**Background**

Owners of private pools want the floor cleaned unattended, between uses. Our customer is a components maker with its own tooling shop and assembly lines. It already sells a 24 V poolside supply with a 12 m floating cable, and wants a robotic floor cleaner to go with it. It would make most of the pieces itself and buy only standard items.

**Goals**

- Clean flat pool floors of up to 60 m² in one 2-hour cycle, coming back on a different line after each crossing.
- Draw at least 15 m³/h through a clean filter.
- Hold 2.5 litres of debris, and keep it in when the cleaner is lifted out.
- Let the user empty the filter without tools and without turning the wet cleaner over.
- Sink and land the right way up.

**Constraints**

- Volume: 20,000 a year.
- Factory cost: at most €95, without supply and cable.
- Supply: 24 V DC, 170 W, 7 A running and 10 A at the start. The cable has two cores and is 11 mm across. It must be replaceable without opening the sealed electrics.
- Size: within 550 x 550 mm in plan and 320 mm high, in any position of its moving parts.
- Mass: at most 7.5 kg without the cable.
- Lifting: users pull it out by hand or by the cable, often full of water. Each way must bear 185 N.
- Sealing: IP68, at 3 m depth.
- Safety: no child's finger may reach a moving blade, even with the filter out. Openings stay under 5.6 mm (IEC 61032, probe 19).
- Environment: chlorinated or salted water, and strong sun while stored at the poolside.

The designer's answer:

**What 60 m² and one cable ask**

The supply gives 24 V x 7 A = 168 W for suction, travel and turning. I plan for 0.2 m/s. With two intakes that each sweep 65 mm, a 2-hour cycle covers 0.2 x 7,200 x 0.13 = 187 m², three times the floor. That leaves room for overlap, so simple back-and-forth travel will do if each crossing takes a new line.

Drag at that speed is about ½ x 1,000 x 0.09 m² x 0.2² = 1.8 N, with a drag coefficient of 1. The hardest structural case is the lift: 185 N on the handle or on the cable.

**One motor to suck and to drive**

| Choice | Option | Result |
|---|---|---|
| Travel | Pump plus two track motors | Three sealed motors and two belts; too dear for €95 |
| | One pump with a driven diverter | Saves power, but adds a second sealed actuator |
| | **One reversing motor, a propeller on each end** | One sealed unit; the idle propeller wastes about 62 W |
| Filter access | Drawer at an end | An axle crosses its path |
| | Drawer at a side | 160 mm between the tyres, for a tray 260 mm long |
| | **Lift-off cover** | The whole filter is open from above |
| New line | Axle that swings by drag | Free wheels drag less than the slot's friction |
| | **Axle shifted by its own wheel** | Acts at every reversal, with no motor |

Water enters under the base, passes the felt and leaves through one of two outlets. The jet pushes the cleaner the other way. Reversing the motor changes the outlet.

**The pump's torque budget**

Each propeller takes 0.21 N m at 0.09 bar, and seals and oil take 0.05. The sum is 0.47 N m, against 0.5 rated and 0.7 peak. At 2,800 rpm that is 138 W at the shaft. The 12 m cable, 2 x 1.5 mm², has 0.0175 x 24/1.5 = 0.28 Ω and loses 0.28 x 7² = 14 W, so motor and driver together must reach 138/154 = 90% efficiency. Both margins are thin. The driver holds the current to 7 A running and 10 A at the start. If efficiency falls short, it slows the pump, which costs flow: 15/16.6 leaves at most a tenth of the speed to give. I keep three blades, since a fourth would add load at both ends of the shaft.

The blades run 0.6 mm from the shroud. The propellers are of PBT-GF30, which hardly swells in water. Both propellers push the same way, with about 2 x 9,000 Pa x 2,960 mm² = 53 N, little for a 6900 ball bearing at each end.

The motor can is three-quarters full of silicone oil, which carries heat to the water. The air above it limits the pressure rise. Each end has two lip seals back to back, one facing the oil and one the pool.

**Jets that press it to the floor**

A 59 mm nozzle, less its grille, leaves about 2,090 mm². At 15 m³/h the jet runs at 2.0 m/s and gives 1,000 x 0.00417 x 2.0 = 8.3 N. The outlets rise 27° at the handle's end and 39° at the other, so at least 6.4 N drives the cleaner, over three times the body's drag. The pull of cable and float and the wheels' friction come on top, and have to be measured. The rest, 3.8 N or more, presses the wheels down. A domed flap closes the outlet not in use.

The grille's slots are at most 5.5 mm wide. Bars round each propeller's inlet leave about 5.3 mm, so as drawn the blades stay guarded with the cover off, without an interlock.

**Turning without a steering motor**

All four wheels run free on 12 mm axles. The rear axle swings 0 to 1° about a pin near one end. Its far bush is a roller 18 mm across, turned by the wheel through two dogs. The base rests on it, so it rolls along the slot's roof against the travel. It covers 302 x tan 1° = 5.27 mm, which takes 5.27/9 x (70 + 9) = 46 mm of travel. Then it slips at the stop.

One way the cleaner runs straight; the other way it curves at 300/tan 1° = 17.2 m radius. The tyre needs only about an eighth of the force at the roller, because of their diameters.

A swing of 7° would make that 300/tan 7° = 2.4 m: leaving a wall square, the cleaner would get only 2.4 m away before it turned back. So the steering pin stops the swing at 1°. Crossing a square 60 m² floor, 7.7 m a side, the cleaner then drifts 17.2 - √(17.2² - 7.7²) = 1.8 m sideways, enough for a new line. How well the flatter curves cover long pools has to be tested.

**A filter that keeps its catch**

The tray holds about 2.9 litres. Its panes give 0.064 m² of felt on top and sides. Each intake throat is about 60 x 32 mm, so water enters at 1.1 m/s, enough to lift sand. Rubber flaps over the intakes fall shut at rest. Two more under the tub are held shut by suction and let the filtered water out when the cleaner is lifted.

**Upright in water, and out of it**

Two foam blocks sit high under the shell, and the steel axles, 0.38 kg each, sit low. I estimate only 3 mm between the centres of buoyancy and mass, so the righting moment is small.

With the hand in the middle, two screws share the handle's 185 N, 93 N each. Should the latches carry all of it, each takes 93 N too. The hook lies under its pivot, so the pull doesn't open it.

**Materials and moulds**

At 20,000 a year moulds pay for themselves. Walls are mostly 2 to 3 mm, with draft.

| Pieces | Material | Process |
|---|---|---|
| Shell, base, handle, grip insert, bezels, latches, hub caps | ASA, for the sun | Injection moulded; slides for side holes |
| Wheels, bushes, steering roller, outlet flaps, steering and roller pins | Acetal, runs wet | Injection moulded; wheel bores drilled |
| Ducts, shrouds | ABS | Injection moulded |
| Filter tray and lid, intake mouths, base rollers, flap clamps, float halves | PP | Injection moulded |
| Motor can, end caps, propellers | PBT-GF30 | Injection moulded; can and cap seats turned |
| Motor cradle | PP-GF30 | Injection moulded |
| Cable sleeve | PA6 | Injection moulded, tapped |
| Tyres; bumpers | TPE; TPU | Injection moulded |
| Grommets | NBR | Moulded |
| Intake and drain flaps; cloths | EPDM; felt | Die cut |
| Buoyancy blocks | Closed-cell foam | Moulded |
| Axles, shaft | Stainless 316 | Turned; shaft ground, seal tracks chromed |
| Latch keepers; springs | Stainless 316 | Stamped; coiled |
| Driver board | FR4 | Reflow soldered; through-hole sockets soldered after |

Bearings, seals, O-rings, fasteners, plugs, sockets, stator and rotor are bought.

**Cable, assembly and service**

The cable ends in a sealed plug in the motor's neck. A screwed sleeve holds the plug, takes the pull and guides the bend. Unscrewing it frees the cable with the can still closed.

The base gets its intakes, flaps, rollers, axles and wheels. The pump is closed, then clamped into the shell by a cradle with four screws. The filter drops into the base between guide ribs, and the shell snaps on. To empty the filter, the user pulls two latches, lifts the cover off and takes out the tray. The cover carries the motor, so more than half the mass comes up with it. I accept that for a free path to the filter.

**Check against the brief**

- 60 m² in 2 hours, on new lines: to be tested; the swept area is three times the floor, and a curved crossing of a 7.7 m square ends 1.8 m to the side, but how well such lines cover long pools is open.
- 15 m³/h: to be tested; I estimate 16.6 through clean felt.
- 2.5 litres of debris: met, about 2.9. Keeping it in when lifted: to be tested.
- Emptying upright, without tools: met.
- Sinking and landing upright: to be tested; the 3 mm lever is a weak spot, which ballast low in the base must lengthen.
- €95: not costed; every piece must be priced before release. The single motor, passive steering and free wheels serve it.
- 24 V, 170 W: to be tested; torque and efficiency have little in hand, and 90% is much to ask of a motor this size. Its maker must confirm that figure, or the propellers must be redrawn for less torque.
- Replaceable cable: met.
- Size: met, 446 x 444 mm of 550 x 550 with the axle swung, and 282 mm of 320 to the sleeve's top.
- Mass: met as drawn, 6.6 kg and at most 0.35 kg of oil, under 7.5. That leaves 0.55 kg for the ballast.
- 185 N: the plug is rated for 400 N; handle, latches, sleeve and the motor's neck are to be tested.
- IP68 at 3 m: to be tested.
- Finger safety: not shown yet. Slots are at most 5.5 mm as drawn, against 5.6; moulded vanes and bars must be checked with the probe, and set closer if they let it in.
- Water and sun: to be tested by ageing; the PP float and acetal wheels need UV-stabilised grades.

The seam between shell and base has no gasket. Suction draws it tight, but some unfiltered water may pass. How much is still to be measured; if it carries grit to the pump, the base's bead needs a gasket.

design.py (build123d, millimetres) builds the pieces and their assembly, and ends with product, the parts list, where each made piece names the folder of its shop programs. Its other words: bodies: what moves as one, the first standing still; joins: how the copies of a body hold; joints: a tree, each at 0 in the pose drawn; after: joints that move first; holds_by: the pair that keeps a setting, or hand, or load; lifts_off: kept on by its weight, or free to be pulled out; stops: copies that meet at the end of a range; rolls: how it runs on the floor; springs: their two ends; cables: drawn only; order: each copy with the way it comes from, and how far; show: about six seconds of the product at work; comes_out: pulls right out; along: threaded on before the wire is fixed; limbs: a latch, tab or flap that bends as part of its piece; yearly: how many are made in a year; spec: the ratings, loads, sizes and flows of such a product; drives: what moves each axis. Part 1 of 3:

FILE: design.py
"""Jet-driven pool floor cleaner with top access. x across, y along the travel (handle at -y), z up."""
import math
from functools import cache

from build123d import *


WALL = 3  # shell and base
DRAFT = 1
EASE = 0.3  # chamfer on turned edges

# Wheels: sizes along the axle count outward from the inner face of the web
AXLE_Y, AXLE_Z, AXLE_D, WHEEL_X = 150, 70, 12, 200
TYRE_R, SHOULDER_R, TYRE_IN, TYRE_OUT, TYRE_LIP = 70, 68.5, -11, 14, 8
LUGS, LUG_OUT, NOTCHES, NOTCH_L, NOTCH_FLOOR = 6, 21, 12, 6.5, 66.3
RIM_R, RING_R, RING_BORE_R, RING_OUT, BEAD_R, WEB = 62.5, 58, 54.6, 15, 63.2, 2.5
BEAD_SPAN, TYRE_TURN = 12, 18  # twelve lengths of bead hold and key the tyre; angles
DISH_R, DISH_DEPTH, SHELF = 47, 18, -7  # the shelf carries the windows
HUB_IN, HUB_OUT, HUB_R, HUB_BORE = -31.5, 5, 9, 12.3
WINDOWS, WINDOW_R0, WINDOW_R1, WINDOW_W = 12, 48.3, 52.6, 8
CAP_R, CAP_WALL, CAP_CROWN, CAP_EDGE = 54.3, 2, 17, 14.5
SCOOPS, SCOOP_AT, SCOOP_R, SCOOP_FLOOR = 3, 64, 42, 12.3
TAB_R, TAB_T, TAB_W, BARB = 52.4, 1.8, 6.5, 0.9
BUSH_D, BUSH_FLANGE_D, BUSH_FLANGE, BUSH_X, BUSH_L = 18, 21, 2.2, 166, 10
WASHER_X, CLIP_X, CLIP_D, CLIP_T, AXLE_END = 205.2, 207.7, 10, 1.2, 211.2  # for DIN 6799
CLIP_GROOVE, AXLE_CHAMFER = 1.25, 0.6
PIVOT_X, PIVOT_D, PIVOT_HOLE, PIVOT_L, PIVOT_TOP, SWING = -140, 4, 4.2, 26, 88, 1  # the rear axle swings about this pin
PIVOT_FOOT = AXLE_Z + AXLE_D / 2 + 1  # bosses and ribs stay clear, so that the bushes and the steering roller bear the weight
DOG_W, DOG_L, RAIL_Y, RAIL_L = 3.6, 7, AXLE_Y + 3, 27  # a rear wheel turns the steering roller by two dogs
PEG_X, PEG_D, PEG_TOP, PEG_L, PEG_SLOT, PEG_BARB = 120, 8, 88, 22, 2.6, 0.4  # limits the swing
PEG_Y = AXLE_Y + (PEG_X - PIVOT_X) * math.tan(math.radians(SWING)) + (AXLE_D + PEG_D - 0.7) / 2 / math.cos(math.radians(SWING))

# Shell. Dome rows: height; x of the corners and of the side's middle; y of the corners and of the middle,
# at the handle's end and at the other; length of a corner
DOME = [(88, 163, 163.5, 190, 211, 203, 209, 30), (97, 161.5, 163, 183, 192, 196, 205, 28), (108, 159, 162.3, 174, 174, 188, 198, 26),
        (122, 153, 160, 163, 156, 179, 186, 24), (138, 139, 154, 149, 139, 164, 170, 22), (154, 123, 141.5, 136, 125, 148, 154, 21),
        (170, 103, 123, 122, 112, 131, 137, 20), (185, 80, 99, 106, 98, 112, 118, 19), (197, 57, 73, 89, 84, 93, 98, 17),
        (205, 35, 46, 68, 66, 72, 75, 14), (209.5, 11, 14, 36, 37, 40, 41, 7)]
SKIRT_X, SKIRT_Y, SKIRT_NOSE, SKIRT_R, SKIRT_TOP = 165, 191.5, 213, 6, 88
TAIL_Y, TAIL_NOSE = 205, 211  # the skirt's rear end is squarer
HEM_MID, HEM_CORNER = 49, 55
DECK_Z, SEAM_ROUND = 83, 1.5  # the seam between shell and base
FRONT_CHEEK_Y, REAR_CHEEK_Y = 166, 200
POD_X, POD_NOSE, POD_Y, POD_R, POD_DRAFT = 194, 202, 67.5, 9, 1.5  # at the seam
POD_TOP_X, POD_TOP_Z, POD_SLOPE, POD_EDGE = 190, 146.5, 7.5, 6
TOWER_X, TOWER_Y0, TOWER_Y1, TOWER_TOP, TOWER_PLAY = 175, 70, 121, 104, 0.25
RELIEF_AT, RELIEF_TOP = (SKIRT_X - 2.8, POD_Y + 1.5), SKIRT_TOP + 0.5  # a notch that lets the core out of the pod's blend
CROWN_D, CROWN_Z, CROWN_HOLE = 40, 211.5, 20.75
VENT_D, VENTS = 2.5, [(146, 127), (146, -127), (0, 48), (26, 16), (26, 70)]

# Outlets: sizes count from the middle of the flap's seat, z along the jet
PUMP_Z = 156
FRONT_JET, REAR_JET = (83, 27, 25), (110, 39, 21)  # y of the elbow, rise of the jet, length of the duct
LIP_Z, FACE_Z, FACE_TILT = 24, 11, 9  # the bezel's lip, and the shell's face under it
LOBES = [(0, 8, 38), (-42, -17, 20), (42, -17, 20)]  # x, y, radius
FLANK_R, BEZEL_DRAFT, BEZEL_WALL, LIP_W, THROAT_R, THROAT_L = 500, 9, 2.2, 3.2, 32.5, 4
BROW_MARGIN, BROW_DEPTH, BROW_FLARE, BROW_DROP, BROW_RAMP, BROW_BLENDS, POD_BLEND = 5.5, 45, 12, 0.5, 2, (10, 3), 9

# Handle: sizes count from the middle of its pad, z square to the pad
PAD_Y, PAD_Z, PAD_TILT, PAD_L, PAD_W = -173, 113.5, 36, 222, 32
FINGER_DISH_L, FINGER_DISH_R, FINGER_DISH_DEPTH = 140, 22, 4  # in the pad, under the grip
HANDLE_L, HANDLE_W, HANDLE_TOP, HANDLE_END, HANDLE_WALL = 216, 27, 47, 35.5, 3.2
GRIP_X, GRIP_UNDER, GRIP_END, FOOT_X = 76, 31, 21.5, 93

FOOT_BOSS_D, GRIP_PEGS, GRIP_PEG_D = 9, (-50, 0, 50), 3.5

# Bumpers and latches
BUMPER_Z, BUMPER_L, BUMPER_H, BUMPER_END_H, BUMPER_NOSE, BUMPER_END, BUMPER_BACK = 123, 131, 31, 13, 18, 12.5, -2  # the last three from POD_X
STUDS, STUD_D = (-42, 0, 42), 6
LATCH_X0, LATCH_X1, LATCH_Y = 160.5, 191, 36  # the window
WELL_X, WELL_Y, WELL_W, MARKS, MARK_PITCH = 172, 24, 19, 4, 14
LATCH_PIVOT_X, LATCH_PIVOT_Z, TRUNNION_D, TRUNNION_END, LATCH_SWING = 187, 139, 5, 47.5, 6
LEG_X, LEG_T, LEG_W, HOOK = 185, 3, 36, 3.5
KEEPER_AT, KEEPER_PLATE, KEEPER_T, KEEPER_HOLE = (183.7, 48.5), (15.4, 19, 3.5), 1.2, 4.5  # it shuts a trunnion's slot
KEEPER_HOLES, KEEPER_Z = [(-3.4, -5), (3.4, 5)], LATCH_PIVOT_Z - TRUNNION_D / 2 - 0.2
KEEPER_SCREWS = [(KEEPER_AT[0] + x, KEEPER_AT[1] + y) for x, y in KEEPER_HOLES]
SPRING_AT, SPRING_FOOT, SPRING_L, SPRING_D, SPRING_WIRE = (166, 41), 121, 22, 7, 0.7
SPIGOT_D, SPIGOT_H = 4.4, (SPRING_L - (LATCH_PIVOT_X - SPRING_AT[0] + 2) * math.sin(math.radians(LATCH_SWING))) / 2  # they meet when the latch is open
BULKHEAD_X = 152.5

# Buoyancy: a block of foam on each side of the pump keeps the robot upright in the water
BUOY_X0, BUOY_X1, BUOY_Y, BUOY_Z, BUOY_PEG, BUOY_PEG_D, BUOY_PEG_Z = 63, 127, 120, 128, (88, 60), 9, 156

# Base
SHELL_GAP, SILL_Z, FLOOR_Z, CHANNEL_HEM = 0.5, 22, 31, 56
TUB_X, TUB_Y, TUB_R, TUB_DRAFT, LEDGE_Z = 150, 138, 14, 1.5, 56
ARCH_Y, ARCH_TOP, ARCH_RISE, SILL_LIP = 68, 66, 2, (0.8, 2)
STIFFENER_R, CHANNEL_RIBS, CHANNEL_RIB_PITCH = 62, 5, 50
PORT, PORT_W, PORT_L = (-88, -95), 64, 36
DRAIN, DRAIN_PANES, DRAIN_BAR, SUMP_GAP_Y = (85, -100), 3, 4, 55
GUIDES, GUIDE_PLAY, GUIDE_H = (40, 112), 0.3, 8  # ribs that lead the filter home: x at the ends, y at the sides
MOUTH_W, MOUTH_FRONT, MOUTH_LOW, MOUTH_WALL, SKID_LOW = 70, -170, 18, 2.4, 14
MOUTH_SCREW_Y, MOUTH_TAB_Z = PORT[1] + 25, 38
ROLLERS, ROLLER_Z, ROLLER_D, ROLLER_W, ROLLER_PIN_D, ROLLER_EYE = [(-122, -28), (-14, -104)], 34, 36, 6, 4, -14

# Filter
TRAY_X, TRAY_Y, TRAY_R, TRAY_H, TRAY_WALL, TRAY_DRAFT, TRAY_RIM = 136, 130, 12, 46, 2.5, 1.5, 4.5
CHIMNEY_H, CHIMNEY_SCREWS, CHIMNEY_SCREW_Y = 11, (-24, 0, 24), 26
SIDE_PANES, SIDE_PANE_L, SIDE_PANE_H, SIDE_PANE_Z = (-76, 0, 76), 68, 28, 24
LID_T, LID_PANES, LID_PITCH, LID_BAR = 3, (4, 4), (66, 63), 7
CATCH_W, CATCH_Z, CATCH_BARB, CATCH_RAMP, FINGER_TAB = 20, 32, 1.3, 25, 16
RIM_BEAD, RIM_BEAD_W, RIM_BEAD_H = 4, 1.6, 0.3  # it bites into the top cloth
VALVE, VALVE_AT, VALVE_HOLE = (PORT_W + 8, PORT_L + 18, 5), 5, 6
CLOTH_T, VALVE_T, VALVE_GAP, CLAMP_T = 1, 1.5, 1.3, 2.8
LID_TOP, LID_RIB, HOLD_DOWN_X, HOLD_DOWN_YS = LEDGE_Z + TRAY_H + CLOTH_T + LID_T, 13, 75, (45, 108)

# Pump: sizes along the shaft count from the middle of the can
PUMP_Y = 8  # the can's middle lies behind the cable's neck
CAN_D, CAN_RIM_D, CAN_BORE, CAN_END, GLAND_D, GLAND_L, GLAND_LEAD = 80, 82.4, 74, 54, 77.1, 2.8, (0.5, 0.9)
LAND_R, LAND_T, KEY_W, KEY_R, KEY_L = 33.5, 2.5, 5, 39.6, 3  # keys clock the stator and the end caps
STATOR_AT, STACK, STATOR_BORE, END_TURNS, ROTOR_D = -14, 48, 40, 7, 39
END_T, END_R, EAR_T, SPIGOT_L, TIE_R, TIE_D, TIE_L = 3.5, 43.5, 5, 8, 45, 4, 131
BEARING_AT, BEARING_BORE, BEARING_D, BEARING_W, BEARING_PLAY = 50, 10, 22, 6, 0.25  # 6900 bearing on k5 in H7
SEAL_AT, SEAL_D, SEAL_W, LEAD_IN_D, LEAD_IN = 59.5, 16, 4, 6.8, 15  # two 8 x 16 x 4 seals back to back, and the cone that leads them on
SHAFT_D, JOURNAL_D, COLLAR_D, SEAT_D, FLAT, STUB_D, SHAFT_END = 12, 8, 13, 6, 2.1, 4, 94
COLLAR_AT, JOURNAL_AT = -STATOR_AT - STACK / 2, BEARING_AT + BEARING_W + 0.5
SEAT_END, STUB_PITCH, STUB_THREAD, STUB_WASHER = 86.2, 0.7, 6.8, 1  # the nut clamps its washer on the seat's end
PROP_AT, PROP_L, PROP_R, PROP_HUB_R, BLADES, BLADE_TURN = 74, 12, 30.7, 7, 3, 60
INLET_PITCH, OUTLET_PITCH, BLADE_SECTIONS = 30, 100, 7  # the blades are cambered: their pitch grows from edge to edge
BLADE_T, BLADE_EDGE = (3.8, 1.4), (1.1, 0.9)  # along the shaft, at the root and at the tip
SHROUD_AT, SHROUD_R, SHROUD_WALL, LUG_T = 72, 31.3, 2.4, 3.5
POST_R, POST_ANGLES, POST_SINK = 40, (22.5, 157.5, 247.5, 292.5), 1  # uneven, so that a shroud fits one way only
GUARD_BARS, GUARD_R, GUARD_BAR = 32, 35.2, (3, 1.6)  # round each propeller's inlet, with slots under 5.6
BOARD_AT, BOARD_T, BOARD_R, BOARD_HOLE_R = 47, 1.6, 33.5, 12
FILLER, FILLER_TOP, FILLER_GLAND, BOARD_POST_R, DIAGONALS = (0, 24), 8, 0.8, 29, range(45, 360, 90)
SOCKET_Y, PIN_PITCH, PLUG_TOP = 28, 3.96, 16.5  # JST VH
NECK_D, NECK_BORE, NECK_MOUTH, NECK_TOP, NECK_PITCH, NECK_THREAD = 20, 12, 14.4, 77, 1.5, 24  # from the shaft
NOSE_L, INSERT_L, NOSE_RING_Z, PLUG_TAIL, POLES = 12, 10, -4, 20, [(-2.6, 2.4), (2.6, 3.2)]  # the cable's plug in the neck; x and diameter of its poles
CRADLE_Z, CRADLE_T, CRADLE_POST, CRADLE_TOP, SADDLE_Y, SADDLE_X = 109, 2.5, (53, 24), 176, 30, 25
CRADLE_W, CRADLE_L = 140, 2 * SADDLE_Y + 8
CABLE_D, CORE_D, LEAD_D, SLEEVE_BORE, SLEEVE_THREAD = 11, 2.1, 1.7, 12.5, 24

# Cable sleeve and float
CONE_R, CONE_H, RELIEF_R, SLEEVE_H, RIBS, RIB_PITCH = 19.5, 34, 10.5, 70, 7, 4.5
FLOAT_D, FLOAT_L, FLOAT_WALL, FLOAT_AT = 78, 112, 2.2, (-266, 110, 39)
GROMMET_D, GROMMET_SINK, GROMMET_RIM, GROMMET_HEAD = 15, 12, 10, 6

# Outlet flap, duct and their screws
FLAP_R, FLAP_T, FLAP_CROWN, FLAP_PIN_Y, FLAP_PIN_Z, FLAP_PIN_D, FLAP_PIN_END, FLAP_SWING = 30.5, 2, 4, 29.5, 1.8, 3, 18, 65
HINGE_RECESS = 40, 5.5  # in the bezel, over the trunnions: width and floor
VANES, VANE_PITCH, VANE_T, VANE_L = 8, 6.7, 1.45, 6  # the slots stop a child's finger (5.6, IEC 61032 probe 19)
NOZZLE_R, NOZZLE_L, FLANGE_T, BEZEL_SCREWS = 29.5, 9, 2.5, [(-54, -22), (54, -22)]

ENDS = [Rot(0, 0, 0), Rot(0, 0, 180)]  # what comes twice is turned half round
OUTLETS = [turn * Pos(0, -y, PUMP_Z) * Rot(90 - rise, 0, 0) * Pos(0, 0, length) for turn, (y, rise, length) in zip(ENDS, (FRONT_JET, REAR_JET))]
FACE = Plane(Pos(0, 0, FACE_Z) * Rot(-FACE_TILT, 0, 0))  # in the outlet's frame
PAD = Plane(Pos(0, PAD_Y, PAD_Z) * Rot(PAD_TILT, 0, 0))
POD_TOP = Plane(Pos(POD_TOP_X, 0, POD_TOP_Z) * Rot(0, POD_SLOPE, 0))


def tan(angle):
    return math.tan(math.radians(angle))


def polar(r, angle):
    return r * math.cos(math.radians(angle)), r * math.sin(math.radians(angle))


BOARD_POSTS = [polar(BOARD_POST_R, a) for a in DIAGONALS]
SHROUD_POSTS = [polar(POST_R, a) for a in POST_ANGLES]


def drafted(outline, z0, z1, draft=DRAFT):
    """A prism from z0 to z1 that narrows by the draft. outline(inset) gives its section as a wire."""
    inset = abs(z1 - z0) * tan(draft)
    return Solid.make_loft([Pos(0, 0, z0) * outline(0), Pos(0, 0, z1) * outline(inset)], ruled=True)


def oblong(w, l, r):
    with BuildSketch() as sketch:
        RectangleRounded(w, l, r)
    return sketch.wire()


def block(w, l, r, z0, z1, draft=DRAFT, at=(0, 0)):
    """A box with round corners, w x l at z0, that narrows toward z1."""
    return Pos(*at) * drafted(lambda i: oblong(w - 2 * i, l - 2 * i, max(r - i, 0.3)), z0, z1, draft)


def post(d, z0, z1, draft=0.5, at=(0, 0)):
    """A round boss or core pin, d across at z0, that narrows toward z1."""
    plane = Plane((*at, z0), z_dir=(0, 0, 1 if z1 > z0 else -1))
    if not draft:
        return Solid.make_cylinder(d / 2, abs(z1 - z0), plane)
    return Solid.make_cone(d / 2, d / 2 - abs(z1 - z0) * tan(draft), abs(z1 - z0), plane)


def slab(x0, x1, y0, y1, z0, z1):
    return Solid.make_box(x1 - x0, y1 - y0, z1 - z0, Plane((x0, y0, z0)))


def turned(*points):
    """A solid of revolution about z through (radius, z) points."""
    return Solid.revolve(Face(Wire.make_polygon([(r, 0, z) for r, z in points])), 360, Axis.Z)


def sector(r0, r1, start, end):
    with BuildSketch() as sketch:
        with BuildLine():
            for r in (r0, r1):
                ThreePointArc(*(polar(r, a) for a in (start, (start + end) / 2, end)))
            for a in (start, end):
                Line(polar(r0, a), polar(r1, a))
        make_face()
    return sketch.face()


def skirt_plan(inset):
    x, front, rear = SKIRT_X - inset, inset - SKIRT_Y, TAIL_Y - inset
    with BuildSketch() as sketch:
        with BuildLine():
            Line((x, front), (x, rear))
            ThreePointArc((x, rear), (0, TAIL_NOSE - inset), (-x, rear))
            Line((-x, rear), (-x, front))
            ThreePointArc((-x, front), (0, inset - SKIRT_NOSE), (x, front))
        make_face()
        fillet(sketch.vertices(), max(SKIRT_R - inset, 1))
    return sketch.wire()


def pod_plan(inset, root=110):
    x, y = POD_X - inset, POD_Y - inset
    with BuildSketch() as sketch:
        with BuildLine():
            Polyline((x, y), (root, y), (root, -y), (x, -y))
            ThreePointArc((x, -y), (POD_NOSE - inset, 0), (x, y))
        make_face()
        fillet(sketch.vertices().group_by(Axis.X)[-1], POD_R - inset)
    return sketch.wire()


def dome_section(z, x, side, front, nose, rear, tail, corner):
    """Four bowed sides and four corners that run into them without a crease."""
    tips = [Vector(x, rear, z), Vector(-x, rear, z), Vector(-x, -front, z), Vector(x, -front, z)]
    bow = lambda ends, middle, half: ends + 2 * (middle - ends) / (1 + corner / half)
    flank = bow(x, side, (front + rear) / 2)
    bows = [Vector(0, bow(rear, tail, x), z), Vector(-flank, 0, z), Vector(0, -bow(front, nose, x), z), Vector(flank, 0, z)]
    toward = lambda tip, aim: tip + (aim - tip).normalized() * corner
    edges = []
    for k, tip in enumerate(tips):
        edges.append(Edge.make_bezier(toward(tip, bows[k - 1]), tip, toward(tip, bows[k])))
        edges.append(Edge.make_bezier(toward(tip, bows[k]), bows[k], toward(tips[(k + 1) % 4], bows[k])))
    return Wire(edges)


def dome(wall):
    sections = []
    for k, row in enumerate(DOME):
        below, above = DOME[max(k - 1, 0)], DOME[min(k + 1, len(DOME) - 1)]
        slopes = [math.atan2(above[0] - below[0], below[i] - above[i]) for i in range(1, 7)]
        sizes = [size - wall * math.tan(slope / 2) for size, slope in zip(row[1:7], slopes)]
        sections.append(dome_section(row[0] - wall, *sizes, row[7] - wall / 2))
    return Solid.make_loft(sections)


def lobed(grow=0.0, z=0.0, throat=None):
    """The bezel's rounded triangle, grown all round; with throat, a circle of that radius in the same six arcs."""
    flanks = []
    for (x0, y0, r0), (x1, y1, r1) in zip(LOBES, LOBES[1:] + LOBES[:1]):
        span, a, b = math.hypot(x1 - x0, y1 - y0), FLANK_R - r0, FLANK_R - r1
        way = math.atan2(y1 - y0, x1 - x0) + math.acos((a * a + span * span - b * b) / (2 * a * span))
        flanks.append((x0 + a * math.cos(way), y0 + a * math.sin(way), FLANK_R))
    edges = []
    for k, lobe in enumerate(LOBES):
        facing = lambda flank, corner: math.degrees(math.atan2(corner[1] - flank[1], corner[0] - flank[0]))
        turns = facing(flanks[k - 1], lobe), facing(flanks[k], lobe), facing(flanks[k], LOBES[(k + 1) % 3])
        for (x, y, r), start, end in ((lobe, *turns[:2]), (flanks[k], *turns[1:])):
            x, y, r = (0, 0, throat) if throat else (x, y, r + grow)
            sweep = (end - start) % 360
            edges.append(Edge.make_three_point_arc(*(Vector(x, y, z) + Vector(polar(r, start + sweep * f)) for f in (0, 0.5, 1))))
    return Wire(edges)


def brow(end, wall):
    """The hump that carries an outlet bezel: an arch with a flat face, which flares back into the dome."""
    (_, top_y, top_r), _, (side_x, side_y, side_r) = LOBES
    lean = math.degrees(math.atan2(side_y - top_y, side_x) + math.acos((top_r - side_r) / math.hypot(side_x, side_y - top_y)))
    sections = []
    for depth in (wall, BROW_DEPTH):
        grow, drop = BROW_MARGIN - 1.1 * wall + depth * tan(BROW_FLARE), depth * BROW_DROP - 2
        on = lambda x, y, r, angle: Vector(x, y - drop, -depth) + Vector(polar(r + grow, angle))
        right = [on(0, top_y, top_r, lean), *(on(side_x, side_y, side_r, a) for a in (lean, (lean + 12) / 2, 12))]
        right.append(right[-1] + Vector(polar(36 + BROW_RAMP * (depth - wall), -78)))
        left = [Vector(-p.X, p.Y, p.Z) for p in right]
        arc, line = Edge.make_three_point_arc, Edge.make_line
        sections.append(Wire([arc(left[0], on(0, top_y, top_r, 90), right[0]), line(*right[:2]), arc(*right[1:4]), line(*right[3:]),
                              line(right[4], left[4]), line(left[4], left[3]), arc(*left[3:0:-1]), line(left[1], left[0])]))
    hump = Solid.make_loft(sections, ruled=True)
    if not wall:
        hump = hump.fillet(WALL, hump.faces().sort_by(Axis.Z)[-1].edges().sort_by(Axis.Y)[1:])
    return (OUTLETS[end] * FACE.location * hump).split(Plane.XY.offset(TOWER_TOP + 6))


@cache
def pod(wall):
    with BuildPart() as part:
        add(drafted(lambda i: pod_plan(wall + i - 10 * tan(POD_DRAFT)), DECK_Z - 10, 175, POD_DRAFT))
        split(bisect_by=POD_TOP.offset(-wall), keep=Keep.BOTTOM)
        fillet([e for e in part.faces().sort_by(Axis.Z)[-1].edges() if e.center().X > 120], POD_EDGE - wall)
    return part.solid()


def finger_dish(wall):
    """A barrel whose flank hollows the pad under the grip."""
    half, r = FINGER_DISH_L / 2 + 10, FINGER_DISH_R + wall
    end = r - FINGER_DISH_DEPTH * (2 * half / FINGER_DISH_L) ** 2
    with BuildPart() as part:
        with BuildSketch(Plane.XZ):
            with BuildLine():
                ThreePointArc((-half, end), (0, r), (half, end))
                Polyline((half, end), (half, 0), (-half, 0), (-half, end))
            make_face()
        revolve(axis=Axis.X)
    return PAD.location * Pos(0, 0, FINGER_DISH_R - FINGER_DISH_DEPTH) * part.solid()


def handle_pad(wall):
    with BuildPart() as part:
        add(block(PAD_L - wall, PAD_W - wall, 13, -wall, -12 - wall, -40))
        if not wall:
            fillet(part.faces().sort_by(Axis.Z)[-1].edges(), WALL)
    return PAD.location * part.solid()


@cache
def shell_body(wall=0.0):
    """The shell's outside as one solid; with a wall, the room inside."""
    low, ledge = 40 - wall, SKIRT_TOP - wall
    pod_top, pod_foot = (pod(wall).split(Plane.XY.offset(ledge), keep) for keep in (Keep.TOP, Keep.BOTTOM))
    with BuildPart() as skirt:
        add(drafted(lambda i: skirt_plan(wall + i - (SKIRT_TOP - low) * tan(DRAFT)), low, ledge))
        if not wall:
            fillet(skirt.edges().group_by(Axis.Z)[-1], 1.2)
        add([turn * pod_foot for turn in ENDS])
    with BuildPart() as part:
        add(dome(wall))
        add([turn * pod_top for turn in ENDS])
        fillet([e for e in part.edges(Select.NEW) if e.center().Z > ledge + 1], POD_BLEND + wall)
        for end, blend in enumerate(BROW_BLENDS):
            add(brow(end, wall))
            if not wall:
                fillet([e for e in part.edges(Select.NEW) if e.center().Z > PUMP_Z + 9], blend)
        add([skirt.part, handle_pad(wall)])
        add(finger_dish(wall), mode=Mode.SUBTRACT)
    return part.solid()


def hem():
    """All that lies under the shell's lower edge."""
    near, far, lean = TOWER_Y0 - TOWER_PLAY, TOWER_Y1 + TOWER_PLAY, (TOWER_TOP - DECK_Z) * tan(DRAFT)
    side = [(near, DECK_Z), (near + lean, TOWER_TOP), (far, TOWER_TOP), (far + lean, DECK_Z)]
    with BuildPart() as part:
        with BuildSketch(Plane.YZ):
            Polygon((-FRONT_CHEEK_Y - 2, 30), (REAR_CHEEK_Y + 1, 30), (REAR_CHEEK_Y, DECK_Z), *side[::-1], *[(-y, z) for y, z in side], (-FRONT_CHEEK_Y, DECK_Z), align=None)
        extrude(amount=300, both=True)
        with BuildSketch(Plane.XZ):
            with BuildLine():
                ThreePointArc((-SKIRT_X + 15, HEM_CORNER), (0, HEM_MID), (SKIRT_X - 15, HEM_CORNER))
                Polyline((SKIRT_X - 15, HEM_CORNER), (300, HEM_CORNER), (300, -50), (-300, -50), (-300, HEM_CORNER), (-SKIRT_X + 15, HEM_CORNER))
            make_face()
        extrude(amount=300, both=True)
    return part.solid()


def outlet_window():
    """Its flat ends lie where the mould's halves pass each other."""
    return Solid.make_loft([lobed(-3 + (z - FACE_Z) * tan(1), z) for z in (-1, 30)], ruled=True) & slab(-58.4, 58.4, -60, 60, -2, 31)


def latch_window():
    return block(LATCH_X1 - LATCH_X0 + 0.2, 2 * LATCH_Y + 0.2, 2, 160, 141, at=((LATCH_X0 + LATCH_X1) / 2, 0))


def finger_scoop():
    """The shell's half of a latch's finger well"""
    r = 22
    return post(2 * r, POD_TOP_Z, POD_TOP_Z + 12, -25, (WELL_X - WELL_W + r, 0)) & slab(140, LATCH_X0 + 1, -LATCH_Y, LATCH_Y, 140, 160)


def hold_downs():
    """Ribs that press the filter's lid onto its tray, at one side and one end."""
    foot, (x, y) = LID_TOP + LID_RIB, (n * pitch / 2 - 4 for n, pitch in zip(LID_PANES, LID_PITCH))
    ribs = [block(l, 2.4, 0.6, 175, foot, 0.5, (x + l / 2, side * at)) for at, l in zip(HOLD_DOWN_YS, (24, 34)) for side in (1, -1)]
    return ribs + [block(2.4, 68, 0.6, 175, foot, 0.5, (side * HOLD_DOWN_X, y + 34)) for side in (1, -1)]


def seam_land():
    """A flat ledge inside both ends of the skirt, which seats on the base's bead; the suction draws it tight."""
    foot, top = SKIRT_TOP - WALL, SKIRT_TOP + 14
    band = drafted(lambda i: skirt_plan(WALL - 1 + i), foot, top) - drafted(lambda i: skirt_plan(2 * WALL + i), foot, top)
    return band - block(500, 2 * TOWER_Y1 + 1.4, 1, foot - 1, top + 1)


def pod_fittings():
    """Inside a pod: the bulkhead that keeps unfiltered water from the pump, the latch's bearings and its spring seat."""
    (near_x, near_y), (far_x, far_y) = KEEPER_SCREWS
    with BuildPart() as part:
        add(block(28, 2 * POD_Y - 0.2, 3, 165, DECK_Z, 0.5, at=(BULKHEAD_X + 12, 0)))
        add(drafted(lambda i: pod_plan(WALL + i - 10 * tan(POD_DRAFT), 110), DECK_Z - 10, 175, POD_DRAFT) & block(80, 160, 1, DECK_Z - 5, 170, 0.5, at=(BULKHEAD_X + 40, 0)), mode=Mode.SUBTRACT)
        for side in (1, -1):
            add(block(22, 8.8, 3.5, 156, KEEPER_Z, 0.5, at=(near_x + 6.6, side * near_y)))
            add(block(16, 16, 3.5, 156, KEEPER_Z, 0.5, at=(far_x + 3.8, side * (far_y - 3.8))))
        with Locations(SPRING_AT), PolarLocations(0, 2, angular_range=180):
            add(block(SPRING_D + 2, 2, 0.5, 156, SPRING_FOOT + SPRING_L, 0.5))
        add(post(SPIGOT_D + 0.3, 156, SPRING_FOOT + SPRING_L, at=SPRING_AT))
        add(post(SPIGOT_D, SPRING_FOOT + SPRING_L, SPRING_FOOT + SPRING_L - SPIGOT_H, 1, at=SPRING_AT))
    return part.part


def shell_holes():
    """Holes, windows and notches that the two mould halves form."""
    cuts = [latch_window(), finger_scoop(), *(post(VENT_D, 120, 220, 0, at) for at in VENTS)]
    for side in (1, -1):
        cuts.append(block(8, 5, 0.5, DECK_Z - 1, RELIEF_TOP, at=(RELIEF_AT[0], side * RELIEF_AT[1])))
        cuts.append(post(BUOY_PEG_D - 4, BUOY_PEG_Z - 1, BUOY_PEG_Z + 27, 0.5, (BUOY_PEG[0], side * BUOY_PEG[1])))
        cuts.append(post(3.5, CRADLE_TOP - 1, CRADLE_TOP + 22, 0.5, (CRADLE_POST[0], side * CRADLE_POST[1])))
        cuts += [post(3.4, KEEPER_Z - 1, KEEPER_Z + 8.9, 0.5, (x, side * y)) for x, y in KEEPER_SCREWS]
        cuts.append(block(TRUNNION_D + 0.5, 11, 0.4, LATCH_PIVOT_Z - 4, LATCH_PIVOT_Z + TRUNNION_D / 2 + 0.2, 0.5, (LATCH_PIVOT_X, side * KEEPER_SCREWS[0][1])))
    return [turn * cut for turn in ENDS for cut in cuts] + [post(CROWN_HOLE, CROWN_Z + 1, CROWN_Z - 9, 0)]


def stud_holes(reach=5):
    return [Plane.YZ.location * post(STUD_D, POD_X - 2, POD_NOSE + reach, 0, (y, BUMPER_Z)) for y in STUDS]


def handle_holes():
    return [block(4.8, 4.8, 1, -WALL - 1, 1, 0, (side * FOOT_X, 0)) for side in (1, -1)]


@cache
def make_shell():
    with BuildPart() as fittings:
        saddle = block(2 * SADDLE_X, 2.2, 0.6, 210, PUMP_Z + 28, 0.5, at=(0, SADDLE_Y)) - Pos(0, 0, PUMP_Z) * Plane.XZ.location * post(CAN_D, -50, 50, 0)
        posts = [post(8.5, 205, CRADLE_TOP, at=(CRADLE_POST[0], side * CRADLE_POST[1])) for side in (1, -1)]
        posts += [post(BUOY_PEG_D, 195, BUOY_PEG_Z, at=(BUOY_PEG[0], side * BUOY_PEG[1])) for side in (1, -1)]
        add([turn * fitting for fitting in (*pod_fittings().solids(), *hold_downs(), saddle, *posts) for turn in ENDS])
        add(seam_land())
        add(shell_body(WALL / 2), mode=Mode.INTERSECT)
        with GridLocations(2 * SKIRT_X + 1, 2 * POD_Y - 3.2, 2, 2):  # ties the bulkhead to the skirt
            add(slab(-3.5, 3.5, -1, 1, DECK_Z + 1, SKIRT_TOP))
    with BuildPart() as shell:
        add([shell_body(), post(CROWN_D + 1.5, CROWN_Z - 4.5, CROWN_Z, 8)])
        add([shell_body(WALL), post(CROWN_D - 5, CROWN_Z - 8, CROWN_Z - WALL, 8), hem()], mode=Mode.SUBTRACT)
        add(fittings.part)
        side_holes = [turn * hole for hole in stud_holes() for turn in ENDS] + [outlet * outlet_window() for outlet in OUTLETS]
        add(shell_holes() + side_holes + [PAD.location * hole for hole in handle_holes()], mode=Mode.SUBTRACT)
    return shell.solid()


def buoy_pockets():
    return [post(BUOY_PEG_D - 1, 195, BUOY_PEG_Z - 1, at=(BUOY_PEG[0], side * BUOY_PEG[1])) for side in (1, -1)]


def make_buoy():
    """Closed-cell foam that follows the dome; it is pushed onto two pegs, and floats up against the shell."""
    with BuildPart() as buoy:
        add(block(BUOY_X1 - BUOY_X0, 2 * BUOY_Y, 8, BUOY_Z, 210, at=((BUOY_X0 + BUOY_X1) / 2, 0)))
        split(bisect_by=Plane.XZ)
        add(dome(WALL + 0.5), mode=Mode.INTERSECT)
        mirror(about=Plane.XZ)
        add(buoy_pockets(), mode=Mode.SUBTRACT)
    return buoy.solid()


@cache
def base_body(wall):
    """The base's outside as one solid; with a wall, the hollow under its decks."""
    low, inset = SILL_Z - wall, WALL + SHELL_GAP + wall
    with BuildPart() as arch:
        with BuildSketch(Plane.YZ.offset(POD_X - 8)) as foot:
            with Locations((0, SILL_Z - 8)):
                Ellipse(ARCH_Y - wall / 2, ARCH_TOP - SILL_Z + 14 - wall)
        with BuildSketch(Plane.YZ.offset(POD_NOSE + 8)):
            with Locations((0, SILL_Z - 8)):
                Ellipse(ARCH_Y - wall / 2 - 10, ARCH_TOP - SILL_Z + 4 - wall)
        loft()
        add(drafted(lambda i: pod_plan(wall + i - ARCH_RISE - (DECK_Z - low) * tan(POD_DRAFT)), low, DECK_Z, POD_DRAFT), mode=Mode.INTERSECT)
    with BuildPart() as side:
        flare = (DECK_Z - low) * tan(POD_DRAFT)
        add(drafted(lambda i: pod_plan(wall + i - flare), low, DECK_Z - wall, POD_DRAFT))
        if not wall:
            fillet([e for e in side.faces().sort_by(Axis.Z)[-1].edges() if e.center().X > POD_X - POD_R], SEAM_ROUND)
            add(Pos(ARCH_RISE + SILL_LIP[0] + 0.3, 0) * drafted(lambda i: pod_plan(0.3 + i - flare), low, low + SILL_LIP[1], 10))
    with BuildPart() as part:
        add(drafted(lambda i: skirt_plan(inset + i - (SKIRT_TOP - CHANNEL_HEM + wall) * tan(DRAFT)), CHANNEL_HEM - wall, DECK_Z - wall))
        grow = 2 * (TOWER_TOP - low) * tan(DRAFT) - 2 * wall
        towers = block(2 * TOWER_X + grow, 2 * TOWER_Y1 + grow, 7 - wall, low, TOWER_TOP - wall)
        saddle = block(500, 2 * (TOWER_Y0 + wall) + 0.8, 1, TOWER_TOP + 1, DECK_Z - wall)
        add(towers - saddle)
        add([turn * solid for turn in ENDS for solid in (side.solid(), arch.solid())])
    return part.solid()


def under_skirt():
    """All that lies under the lower edge of the base's skirt."""
    inset = WALL + SHELL_GAP - (SKIRT_TOP - CHANNEL_HEM) * tan(DRAFT)
    return drafted(lambda i: skirt_plan(inset + i), CHANNEL_HEM, 0, -3)


@cache
def tub(wall):
    """The filter's well from outside; with a wall, the room in it."""
    top = TOWER_TOP + 2
    grow = 2 * (top - DECK_Z) * tan(TUB_DRAFT) - 2 * wall
    with BuildPart() as part:
        add(block(2 * TUB_X + grow, 2 * TUB_Y + grow, TUB_R - wall, top, FLOOR_Z + wall, TUB_DRAFT))
        pockets = [block(MOUTH_W + 6 + 2 * wall, 90, 2 + wall, FLOOR_Z - 1, LEDGE_Z - WALL + wall, at=(PORT[0], MOUTH_SCREW_Y - 34 + wall))]
        for x, y in ROLLERS:
            pockets.append(block(ROLLER_W + 2.5 + 1.7 * wall, ROLLER_D + 5 + 1.7 * wall, 1 + wall / 2, FLOOR_Z - 1, LEDGE_Z - WALL + wall, at=(x, y)))
            pockets.append(block(30 + 1.7 * wall, 13 + 1.7 * wall, 1 + wall / 2, FLOOR_Z - 1, ROLLER_Z + ROLLER_PIN_D / 2 + wall, at=(x - 6, y)))
        add([turn * pocket for turn in ENDS for pocket in pockets], mode=Mode.SUBTRACT)
    return part.solid()


def axle_holes():
    """Round holes for the front bushes; slots for the rear ones, which let that axle swing."""
    holes = []
    for side in (1, -1):
        travel = (side * (SKIRT_X - WALL) - PIVOT_X) * tan(SWING)
        with BuildPart() as part:
            with BuildSketch(Plane.YZ.offset(side * (BUSH_X - 4))):
                with Locations((-AXLE_Y, AXLE_Z)):
                    Circle(BUSH_D / 2 + 0.1)
                with Locations((AXLE_Y + travel / 2 + 0.35 * side, AXLE_Z)):
                    SlotOverall(abs(travel) + BUSH_D + (0.7 if side > 0 else 1.5), BUSH_D + 0.4)
            extrude(amount=5, both=True)
        holes += part.solids()
    return holes


def roller_rail():
    """A rim round the long slot, curved about the pivot, that keeps the steering roller against its wheel."""
    rim = Plane.YZ.location * block(RAIL_L, BUSH_FLANGE_D + 2, 11, BUSH_X - 5.5, BUSH_X, 2, (RAIL_Y, AXLE_Z))
    return rim & post(2 * (BUSH_X - PIVOT_X - 0.2), 0, DECK_Z, 0, (PIVOT_X, AXLE_Y))


def latch_slot():
    return block(12.5, LEG_W + 3, 1, DECK_Z + 1, DECK_Z - WALL - 1, at=(LEG_X - 5.8, 0))


def intake_port():
    return block(PORT_W + 0.7, PORT_L + 0.7, 4.3, LEDGE_Z - WALL - 1, LEDGE_Z + 1, at=PORT)


def drain_screws():
    return [(DRAIN[0] + x, DRAIN[1] + CHIMNEY_SCREW_Y) for x in CHIMNEY_SCREWS]


def filter_guide(tray, wall, top):
    """A rib on the tub's wall at +x. Its ramp leads the tray onto the mouths' spigots."""
    edge, foot = lambda z: (tray + GUIDE_PLAY + (z - LEDGE_Z) * tan(TRAY_DRAFT), z), FLOOR_Z + 1
    with BuildPart() as part:
        with BuildSketch(Plane.XZ):
            Polygon(edge(foot), (wall - 2, foot), (wall - 2, top), (wall - 2.4, top), edge(LEDGE_Z + GUIDE_H), align=None)
        extrude(amount=2, both=True)
        add(block(2 * wall + 10, 2.6, 0.5, foot, top + 1, 0.5), mode=Mode.INTERSECT)
    return part.solid()


def base_holes():
    """Holes and slots that the two mould halves form."""
    cuts = [intake_port(), latch_slot(), post(3.5, MOUTH_TAB_Z - 1, LEDGE_Z - 2.5, 0.5, (PORT[0], MOUTH_SCREW_Y))]
    cuts += [post(2.9, ROLLER_Z, ROLLER_Z + 14.5, 0.5, (x + ROLLER_EYE, y)) for x, y in ROLLERS]
    pitch = (PORT_W + DRAIN_BAR) / DRAIN_PANES
    cuts += [place * block(pitch - DRAIN_BAR, PORT_L, 3, FLOOR_Z - 1, FLOOR_Z + WALL + 1, at=DRAIN) for place in GridLocations(pitch, 0, DRAIN_PANES, 1).local_locations]
    cuts += [post(2.9, FLOOR_Z - 2, FLOOR_Z + 9.5, 0.5, at) for at in drain_screws()]
    pins = [post(PIVOT_D, PIVOT_TOP + 1, AXLE_Z, 0, (PIVOT_X, AXLE_Y)), post(PEG_D, PEG_TOP + 1, AXLE_Z, 0, (PEG_X, PEG_Y))]
    return [turn * cut for turn in ENDS for cut in cuts] + pins


def seam_bead():
    """It stands on the deck's edge and carries the shell's ledge, which keeps unfiltered water from the pump."""
    foot, top = DECK_Z - 1, SKIRT_TOP - WALL
    inset = WALL + SHELL_GAP - (SKIRT_TOP - foot) * tan(DRAFT)
    band = drafted(lambda i: skirt_plan(inset + 0.05 + i), foot, top) - drafted(lambda i: skirt_plan(inset + 2 - i), foot, top)
    return band - block(500, 2 * TOWER_Y1 - 2, 1, top + 1, foot - 1)


@cache
def make_base():
    with BuildPart() as fittings:
        add(turned((STIFFENER_R - 1.1, FLOOR_Z), (STIFFENER_R - 0.9, SILL_Z), (STIFFENER_R + 0.9, SILL_Z), (STIFFENER_R + 1.1, FLOOR_Z)))
        with PolarLocations(0, 3, angular_range=180):
            add(block(2 * STIFFENER_R, 2.1, 0.5, FLOOR_Z, SILL_Z))
        add(post(4.6, FLOOR_Z, SILL_Z))
        add([block(w, l, 0.5, FLOOR_Z + 1, LEDGE_Z, 0.5) for w, l in ((2 * TUB_X - 5, 2), (2, 2 * TUB_Y - 5))])  # they carry the filter's floor
        with GridLocations(0, 2 * SUMP_GAP_Y, 1, 2):  # lets the water through to the drains
            add(block(6, 20, 1, LEDGE_Z + 1, FLOOR_Z + 1), mode=Mode.SUBTRACT)
        guides = [Pos(0, side * GUIDES[1]) * filter_guide(TRAY_X, TUB_X, TOWER_TOP - 7) for side in (1, -1)]
        guides += [Pos(side * GUIDES[0], 0) * Rot(0, 0, 90) * filter_guide(TRAY_Y, TUB_Y, DECK_Z - 0.5) for side in (1, -1)]
        add([turn * guide for guide in guides for turn in ENDS])
        add(seam_bead())
        with GridLocations(2 * RELIEF_AT[0] - 1.4, 2 * RELIEF_AT[1], 2, 2):  # they stop the shell's four notches
            add(block(3, 4.5, 0.5, DECK_Z - 1, RELIEF_TOP))
        with GridLocations(CHANNEL_RIB_PITCH, 0, CHANNEL_RIBS, 1):
            add([turn * block(2.1, 56, 0.3, DECK_Z - 1, PIVOT_FOOT + 0.3, at=(0, TUB_Y + 26.5)) for turn in ENDS])
        bosses = [post(8.5, LEDGE_Z - WALL, MOUTH_TAB_Z, at=(PORT[0], MOUTH_SCREW_Y))]
        bosses += [post(7, ROLLER_Z + 4, ROLLER_Z + 16.5, at=(x + ROLLER_EYE, y)) for x, y in ROLLERS]
        bosses += [post(d, FLOOR_Z + 1, end, 0.5, at) for at in drain_screws() for d, end in ((7.6, FLOOR_Z + 12), (VALVE_HOLE, FLOOR_Z - VALVE_GAP))]
        add([turn * boss for boss in bosses for turn in ENDS])
        add([Plane.YZ.location * post(BUSH_FLANGE_D + 2, side * (BUSH_X - 5.5), side * (BUSH_X - 0.2), 5, (-AXLE_Y, AXLE_Z)) for side in (1, -1)])
        add(roller_rail())
        add([post(9, DECK_Z - 1, end, at=(PIVOT_X, AXLE_Y)) for end in (PIVOT_TOP, PIVOT_FOOT)])
        add([post(PEG_D + 4.5, DECK_Z - 1, end, at=(PEG_X, PEG_Y)) for end in (PEG_TOP, PIVOT_FOOT)])
    with BuildPart() as base:
        add(base_body(0))
        add([base_body(WALL), under_skirt()], mode=Mode.SUBTRACT)
        add(tub(0) & (base_body(WALL / 2) + slab(-200, 200, -200, 200, 0, DECK_Z - 2)))
        add(tub(WALL), mode=Mode.SUBTRACT)
        add(fittings.part)
        add(base_holes() + axle_holes(), mode=Mode.SUBTRACT)
    return base.solid()


def bead():
    return Solid.extrude(sector(RIM_R - 1, BEAD_R, -BEAD_SPAN / 2, BEAD_SPAN / 2), (0, 0, WEB))


def dog_notches():
    return [turn * block(8, DOG_W + 0.4, 0.3, HUB_IN - 1, HUB_IN + DOG_L, 0.5, (HUB_R - 1.5, 0)) for turn in ENDS]


def make_wheel():
    bore = HUB_BORE / 2
    with BuildPart() as wheel:
        with BuildSketch(Plane.XZ):
            with BuildLine():
                Polyline((HUB_R + 0.3, WEB - DISH_DEPTH), (HUB_R, HUB_OUT), (bore + 0.4, HUB_OUT), (bore, HUB_OUT - 0.4),
                         (bore, HUB_IN + 0.6), (bore + 0.6, HUB_IN), (HUB_R, HUB_IN), (HUB_R + 0.3, -DISH_DEPTH))
                ThreePointArc((HUB_R + 0.3, -DISH_DEPTH), dish_point(0), (DISH_R, SHELF))
                Polyline((DISH_R, SHELF), (RING_BORE_R + 1.2, SHELF), (RING_BORE_R + 2.6, 0), (RIM_R - WEB, 0), (RIM_R - WEB + 0.5, TYRE_IN), (RIM_R - 0.2, TYRE_IN),
                         (RIM_R, 0), (RIM_R, WEB), (RING_R + 0.2, WEB), (RING_R, RING_OUT - 0.6), (RING_R - 0.6, RING_OUT), (RING_BORE_R + 0.4, RING_OUT),
                         (RING_BORE_R, RING_OUT - 0.4), (RING_BORE_R - 0.15, WEB), (WINDOW_R1 + 0.5, WEB), (WINDOW_R1 + 0.3, SHELF + WEB), (DISH_R - 1.2, SHELF + WEB))
                ThreePointArc((DISH_R - 1.2, SHELF + WEB), dish_point(WEB), (HUB_R + 0.3, WEB - DISH_DEPTH))
            make_face()
        revolve(axis=Axis.Z)
        gusset = block(7.5, 1.7, 0.3, 0.5, TYRE_IN + 0.5, at=(RIM_R - 4.8, 0)) - turned((0, SHELF + 1), (RING_BORE_R, SHELF + 0.5), (RIM_R - 1.5, TYRE_IN), (0, TYRE_IN))
        spoke = block(DISH_R - HUB_R, 1.9, 0.3, -DISH_DEPTH + 1, SHELF + WEB - 0.5, at=((DISH_R + HUB_R) / 2 - 1, 0)) & wheel_dish()
        add([Rot(0, 0, (k + 0.5) * 360 / WINDOWS) * rib for k in range(WINDOWS) for rib in (gusset, spoke)[:2 - k % 2]])
        with PolarLocations(0, WINDOWS):
            add(bead())
            add(block(WINDOW_R1 - WINDOW_R0, WINDOW_W, 1, SHELF + WEB + 0.1, SHELF - 0.1, at=((WINDOW_R0 + WINDOW_R1) / 2, 0)), mode=Mode.SUBTRACT)
        add(dog_notches(), mode=Mode.SUBTRACT)
    return wheel.solid()


def dish_point(rise):
    """Half way out on the wheel's dish."""
    return 30, 4 - DISH_DEPTH + rise


def wheel_dish():
    """The room in the wheel's dish, out to the middle of its wall."""
    hub, edge = (HUB_R - 1.5, WEB / 2 - DISH_DEPTH), (DISH_R - 0.6, SHELF + WEB / 2)
    with BuildPart() as part:
        with BuildSketch(Plane.XZ):
            with BuildLine():
                ThreePointArc(hub, dish_point(WEB / 2), edge)
                Polyline(edge, (edge[0], 10), (0, 10), (0, hub[1]), hub)
            make_face()
        revolve(axis=Axis.Z)
    return part.solid()


def make_tyre():
    crown = (TYRE_IN + TYRE_OUT) / 2
    with BuildPart() as tyre:
        with BuildSketch(Plane.XZ):
            with BuildLine():
                Polyline((SHOULDER_R, TYRE_OUT - 1), (SHOULDER_R - 1, TYRE_OUT), (RING_R, TYRE_OUT), (RING_R + 0.1, TYRE_LIP), (RIM_R - 0.2, TYRE_LIP), (RIM_R, WEB),
                         (RIM_R, 0), (RIM_R - 0.2, TYRE_IN), (SHOULDER_R - 1, TYRE_IN), (SHOULDER_R, TYRE_IN + 1))
                Polyline((SHOULDER_R, TYRE_IN + 1), (TYRE_R - 0.3, crown - 4), (TYRE_R, crown), (TYRE_R - 0.3, crown + 4), (SHOULDER_R, TYRE_OUT - 1))
            make_face()
        revolve(axis=Axis.Z)
        with PolarLocations(0, WINDOWS, TYRE_TURN):
            add(bead(), mode=Mode.SUBTRACT)
        with PolarLocations(0, NOTCHES, 180 / NOTCHES):
            for edge, way in ((TYRE_IN, 1), (TYRE_OUT, -1)):
                add(block(10, 19, 1.5, edge - way, edge + way * NOTCH_L, 8, at=(NOTCH_FLOOR + 4.2, 0)), mode=Mode.SUBTRACT)
        sections = [(crown + 1, RIM_R + 2, TYRE_R - 0.5, 15), (TYRE_LIP + 1, RIM_R + 1, TYRE_R - 0.6, 14),
                    (TYRE_OUT - 0.5, RING_R + 0.6, TYRE_R - 0.7, 12.5), (LUG_OUT, RIM_R, TYRE_R - 1, 9)]
        lug = Solid.make_loft([Pos((r0 + r1) / 2, 0, z) * oblong(r1 - r0, w, 1) for z, r0, r1, w in sections], ruled=True)
        with PolarLocations(0, LUGS):
            add(lug)
    return tyre.solid()


def cap_body(wall):
    with BuildPart() as part:
        with BuildSketch(Plane.XZ):
            with BuildLine():
                rim = (CAP_R - 0.15 - wall, CAP_EDGE - wall)
                TangentArc((0, CAP_CROWN - wall), rim, tangent=(1, 0))
                Polyline(rim, (CAP_R - wall, WEB - wall), (0, WEB - wall), (0, CAP_CROWN - wall))
            make_face()
        revolve(axis=Axis.Z)
        scoop = post(2 * SCOOP_R + wall, SCOOP_FLOOR - wall, CAP_CROWN + 2, -35, (SCOOP_AT, 0))
        if not wall:
            scoop &= post(2 * (CAP_R - 4.5), SCOOP_FLOOR, CAP_CROWN + 2, -50)
        with PolarLocations(0, SCOOPS):
            add(scoop, mode=Mode.SUBTRACT)
    return part.solid()


def cap_notch():
    """The opening over a hook, through which the mould forms its barb."""
    return block(6, TAB_W + 1.6, 0.3, CAP_CROWN, SHELF - 0.1, 0.5, at=(TAB_R + 2.8, 0))


def make_hub_cap():
    with BuildPart() as cap:
        add(cap_body(0))
        add(cap_body(CAP_WALL), mode=Mode.SUBTRACT)
        with BuildPart(mode=Mode.PRIVATE) as hook:
            with BuildSketch(Plane.XZ):
                catch = SHELF - 0.1
                Polygon((TAB_R - TAB_T - 0.4, SCOOP_FLOOR - 1), (TAB_R - TAB_T + 0.1, catch - 3.4), (TAB_R - 0.5, catch - 3.4), (TAB_R + BARB, catch - 0.6),
                        (TAB_R + BARB, catch), (TAB_R + 0.05, catch), (TAB_R + 0.05, SCOOP_FLOOR - 1), align=None)
            extrude(amount=TAB_W, both=True)
            add(block(10, TAB_W, 0.3, SCOOP_FLOOR, SHELF - 4, 0.5, at=(TAB_R, 0)), mode=Mode.INTERSECT)
        with PolarLocations(0, SCOOPS):
            add(hook.part)
            add(cap_notch(), mode=Mode.SUBTRACT)
    return cap.solid()


def funnel(grow):
    """The bezel's mouth, from the lip to the throat, grown by a wall."""
    return Solid.make_loft([lobed(grow, 0, THROAT_R + grow - 0.1), lobed(grow, THROAT_L, THROAT_R + grow), lobed(grow - LIP_W, LIP_Z)], ruled=True)


def bezel_skirt(wall):
    """The bezel's outside, from its lip down to the shell's face; with a wall, the room in it."""
    top, foot = LIP_Z - 1.6 * wall, -4
    flare = lambda z: (LIP_Z - z) * tan(BEZEL_DRAFT) - wall
    return Solid.make_loft([lobed(flare(z), z) for z in (foot, top)], ruled=True)

def hinge_seat():
    return block(2 * FLAP_PIN_END + 0.8, FLAP_PIN_D + 0.5, 0.4, -0.1, FLAP_PIN_Z + FLAP_PIN_D / 2 + 0.2, at=(0, FLAP_PIN_Y))


def hinge_clearance():
    return block(28, 9, 2, 14, 0, at=(0, FLAP_PIN_Y - 1.7)) + block(HINGE_RECESS[0], 9.6, 3, LIP_Z, HINGE_RECESS[1], at=(0, FLAP_PIN_Y - 1.7))


def make_bezel():
    with BuildPart() as bezel:
        add(bezel_skirt(0))
        split(bisect_by=FACE)
        add(funnel(0), mode=Mode.SUBTRACT)
        fillet(bezel.faces().sort_by(Axis.Z)[-1].edges(), 1.1)
        room = bezel_skirt(BEZEL_WALL) - funnel(BEZEL_WALL + 0.3) - block(84, 20, 1, LIP_Z, -5, at=(0, -38.5))
        add(room, mode=Mode.SUBTRACT)
        add(turned((THROAT_R - 0.1, 0), (THROAT_R + 1.8, 0), (THROAT_R + 1.9, THROAT_L), (THROAT_R, THROAT_L)))
        inner = [(funnel(BEZEL_WALL - 0.2) - funnel(0)) & drafted(lambda i: lobed(-3.2 - i), LIP_Z - 6, THROAT_L)]
        inner += [post(7.2, LIP_Z - 3, 0, at=at) - funnel(1) for at in BEZEL_SCREWS]
        inner.append(block(HINGE_RECESS[0] + 4, 12, 4, LIP_Z - 4, 0, 0.5, (0, FLAP_PIN_Y - 1.3)) - funnel(0))
        add(inner)
        add([post(2.9, 0, 17.5, 0.5, at) for at in BEZEL_SCREWS], mode=Mode.SUBTRACT)
        add([hinge_seat(), hinge_clearance()], mode=Mode.SUBTRACT)
    return bezel.solid()


def flap_dome(wall):
    """The flap from its seat to its crown; with a wall, the hollow behind it."""
    with BuildPart() as part:
        with BuildSketch(Plane.XZ):
            with BuildLine():
                rim = (FLAP_R - 1.3 * wall, FLAP_T + 0.6 - wall)
                TangentArc((0, FLAP_T + FLAP_CROWN - wall), rim, tangent=(1, 0))
                Polyline(rim, (FLAP_R - 1.2 * wall, -wall), (0, -wall), (0, FLAP_T + FLAP_CROWN - wall))
            make_face()
        revolve(axis=Axis.Z)
    return part.solid()


def make_outlet_flap():
    with BuildPart() as flap:
        add(flap_dome(0))
        add(flap_dome(FLAP_T), mode=Mode.SUBTRACT)
        add(slab(-20, 20, FLAP_PIN_Y - 0.5, 40, -1, 10), mode=Mode.SUBTRACT)
        with Locations((0, FLAP_PIN_Y, FLAP_PIN_Z)):
            Cylinder(FLAP_PIN_D / 2, 2 * FLAP_PIN_END, rotation=(0, 90, 0))
        add(block(26, 4.5, 0.5, 0.3, FLAP_PIN_Z + 1.4, 3, at=(0, FLAP_PIN_Y - 2.2)))
    return flap.solid()


def handle_body(wall):
    """The handle without its finger opening; with a wall, the room in it."""
    with BuildPart() as part:
        with BuildSketch(Plane.XZ):
            with BuildLine():
                end, top = HANDLE_L / 2 - wall, HANDLE_END - wall
                ThreePointArc((5 - end, top), (0, HANDLE_TOP - wall), (end - 5, top))
                Polyline((end - 5, top), (end + wall / 7, -wall), (-end - wall / 7, -wall), (5 - end, top))
            make_face()
        extrude(amount=HANDLE_W, both=True)
        with BuildSketch(Plane.YZ):
            with Locations((0, -wall)):
                Trapezoid(HANDLE_W - 2 * wall, HANDLE_TOP + 5, 88, align=(Align.CENTER, Align.MIN))
        extrude(amount=HANDLE_L, both=True, mode=Mode.INTERSECT)
        fillet([e for e in part.edges() if e.center().Z > 1], 9 - wall)
    return part.solid()


def finger_room(rise=0.0, wall=0.0):
    """The opening under the grip, raised by rise and widened by wall."""
    with BuildPart() as part:
        with BuildSketch(Plane.XZ):
            with BuildLine():
                x, z = GRIP_X + wall, GRIP_END + rise
                ThreePointArc((-x, z), (0, GRIP_UNDER + rise), (x, z))
                Polyline((x, z), (x + 3, -5), (-x - 3, -5), (-x, z))
            make_face()
        extrude(amount=HANDLE_W, both=True)
    return part.solid()


def grip_under(x):
    return GRIP_UNDER - (GRIP_UNDER - GRIP_END) * (x / GRIP_X) ** 2


def make_handle():
    with BuildPart() as inside:
        for side in (1, -1):
            add(post(FOOT_BOSS_D, HANDLE_TOP, 0, at=(side * FOOT_X, 0)))
            add(block(4.6, HANDLE_W + 4, 0.3, HANDLE_TOP, 0, at=(side * (GRIP_X + 3.2), 0)))
        add([post(7.5, HANDLE_TOP, grip_under(x) + 2, at=(x, 0)) for x in GRIP_PEGS])
        add(block(2 * GRIP_X + 6, 2.4, 0.3, HANDLE_TOP, GRIP_END, 0.6) - finger_room(2.2, 5))
        add(handle_body(HANDLE_WALL / 2), mode=Mode.INTERSECT)
    with BuildPart() as handle:
        add(handle_body(0))
        add(handle_body(HANDLE_WALL), mode=Mode.SUBTRACT)
        add(inside.part)
        add(finger_room(), mode=Mode.SUBTRACT)
        add([post(3.5, 0, HANDLE_END - 2, 0.5, (side * FOOT_X, 0)) for side in (1, -1)], mode=Mode.SUBTRACT)
        r = GRIP_PEG_D / 2 - 0.04
        add([Pos(x, 0, grip_under(x)) * turned((0, 0), (r, 0), (r, 8), (r - 0.2, 13), (0, 13)) for x in GRIP_PEGS], mode=Mode.SUBTRACT)
    return handle.solid()


def make_grip_insert():
    with BuildPart() as insert:
        add(finger_room())
        add(finger_room(-2, 5), mode=Mode.SUBTRACT)
        add(block(2 * GRIP_X - 1, HANDLE_W - 2.6, 2, GRIP_UNDER + 1, 10), mode=Mode.INTERSECT)
        r = GRIP_PEG_D / 2
        add([Pos(x, 0, grip_under(x)) * turned((0, -1), (r + 0.5, -1), (r + 0.3, 1.9), (r, 1.9), (r, 4.7), (r - 0.15, 7.4), (r - 0.5, 8), (0, 8)) for x in GRIP_PEGS])
    return insert.solid()


def bumper_body(wall):
    """The bumper before it is fitted to the pod's curve; with a wall, the room in it. x counts from the pod's corners."""
    def lens(inset):
        y, mid, end = BUMPER_L / 2 - wall - inset * 0.6, BUMPER_H / 2 - wall - inset, BUMPER_END_H / 2 + 1 - wall - inset * 0.6
        with BuildSketch() as sketch:
            with BuildLine():
                ThreePointArc((-y, end), (0, mid), (y, end))
                Line((y, end), (y, -end))
                ThreePointArc((y, -end), (0, -mid), (-y, -end))
                Line((-y, -end), (-y, end))
            make_face()
            fillet(sketch.vertices(), 3 - wall * 0.8)
        return sketch.wire()
    with BuildPart() as part:
        add(Plane.YZ.location * drafted(lens, BUMPER_BACK - wall, BUMPER_NOSE + 1, 14))
        with BuildSketch():
            with BuildLine():
                ThreePointArc((BUMPER_END - 1 - wall, -70), (BUMPER_NOSE - wall, 0), (BUMPER_END - 1 - wall, 70))
                Polyline((BUMPER_END - 1 - wall, 70), (-20, 70), (-20, -70), (BUMPER_END - 1 - wall, -70))
            make_face()
        extrude(amount=30, both=True, mode=Mode.INTERSECT)
    return part.solid()


def pod_wall_x(y, z):
    """Where the outside of a pod's bowed wall lies."""
    radius = (POD_Y ** 2 + (POD_NOSE - POD_X) ** 2) / (2 * (POD_NOSE - POD_X))
    return POD_NOSE - radius + math.sqrt((radius - (z - DECK_Z) * tan(POD_DRAFT)) ** 2 - y * y)


def make_bumper():
    with BuildPart() as bumper:
        add(bumper_body(0))
        fillet(bumper.faces().sort_by(Axis.X)[-1].edges(), 1.2)
        add(bumper_body(WALL), mode=Mode.SUBTRACT)
        add([Plane.YZ.location * post(STUD_D + 2, BUMPER_NOSE - 4.5, -3, at=(y, 0)) for y in STUDS if y] + [Plane.YZ.location * post(STUD_D + 2, BUMPER_NOSE - 2, 0)])
        add(Pos(-POD_X, 0, -BUMPER_Z) * pod(0), mode=Mode.SUBTRACT)
        for y in STUDS:  # barbed studs
            out, r = pod_wall_x(y, BUMPER_Z) - POD_X, STUD_D / 2
            back = out - WALL - 0.2 - abs(y) / 90
            add(Plane.YZ.location * Pos(y, 0) * turned((0, out + 1), (r - 0.05, out + 1), (r - 0.05, back), (r + 0.55, back), (r + 0.55, back - 0.5), (r - 1, back - 3), (0, back - 3)))
    return bumper.solid()
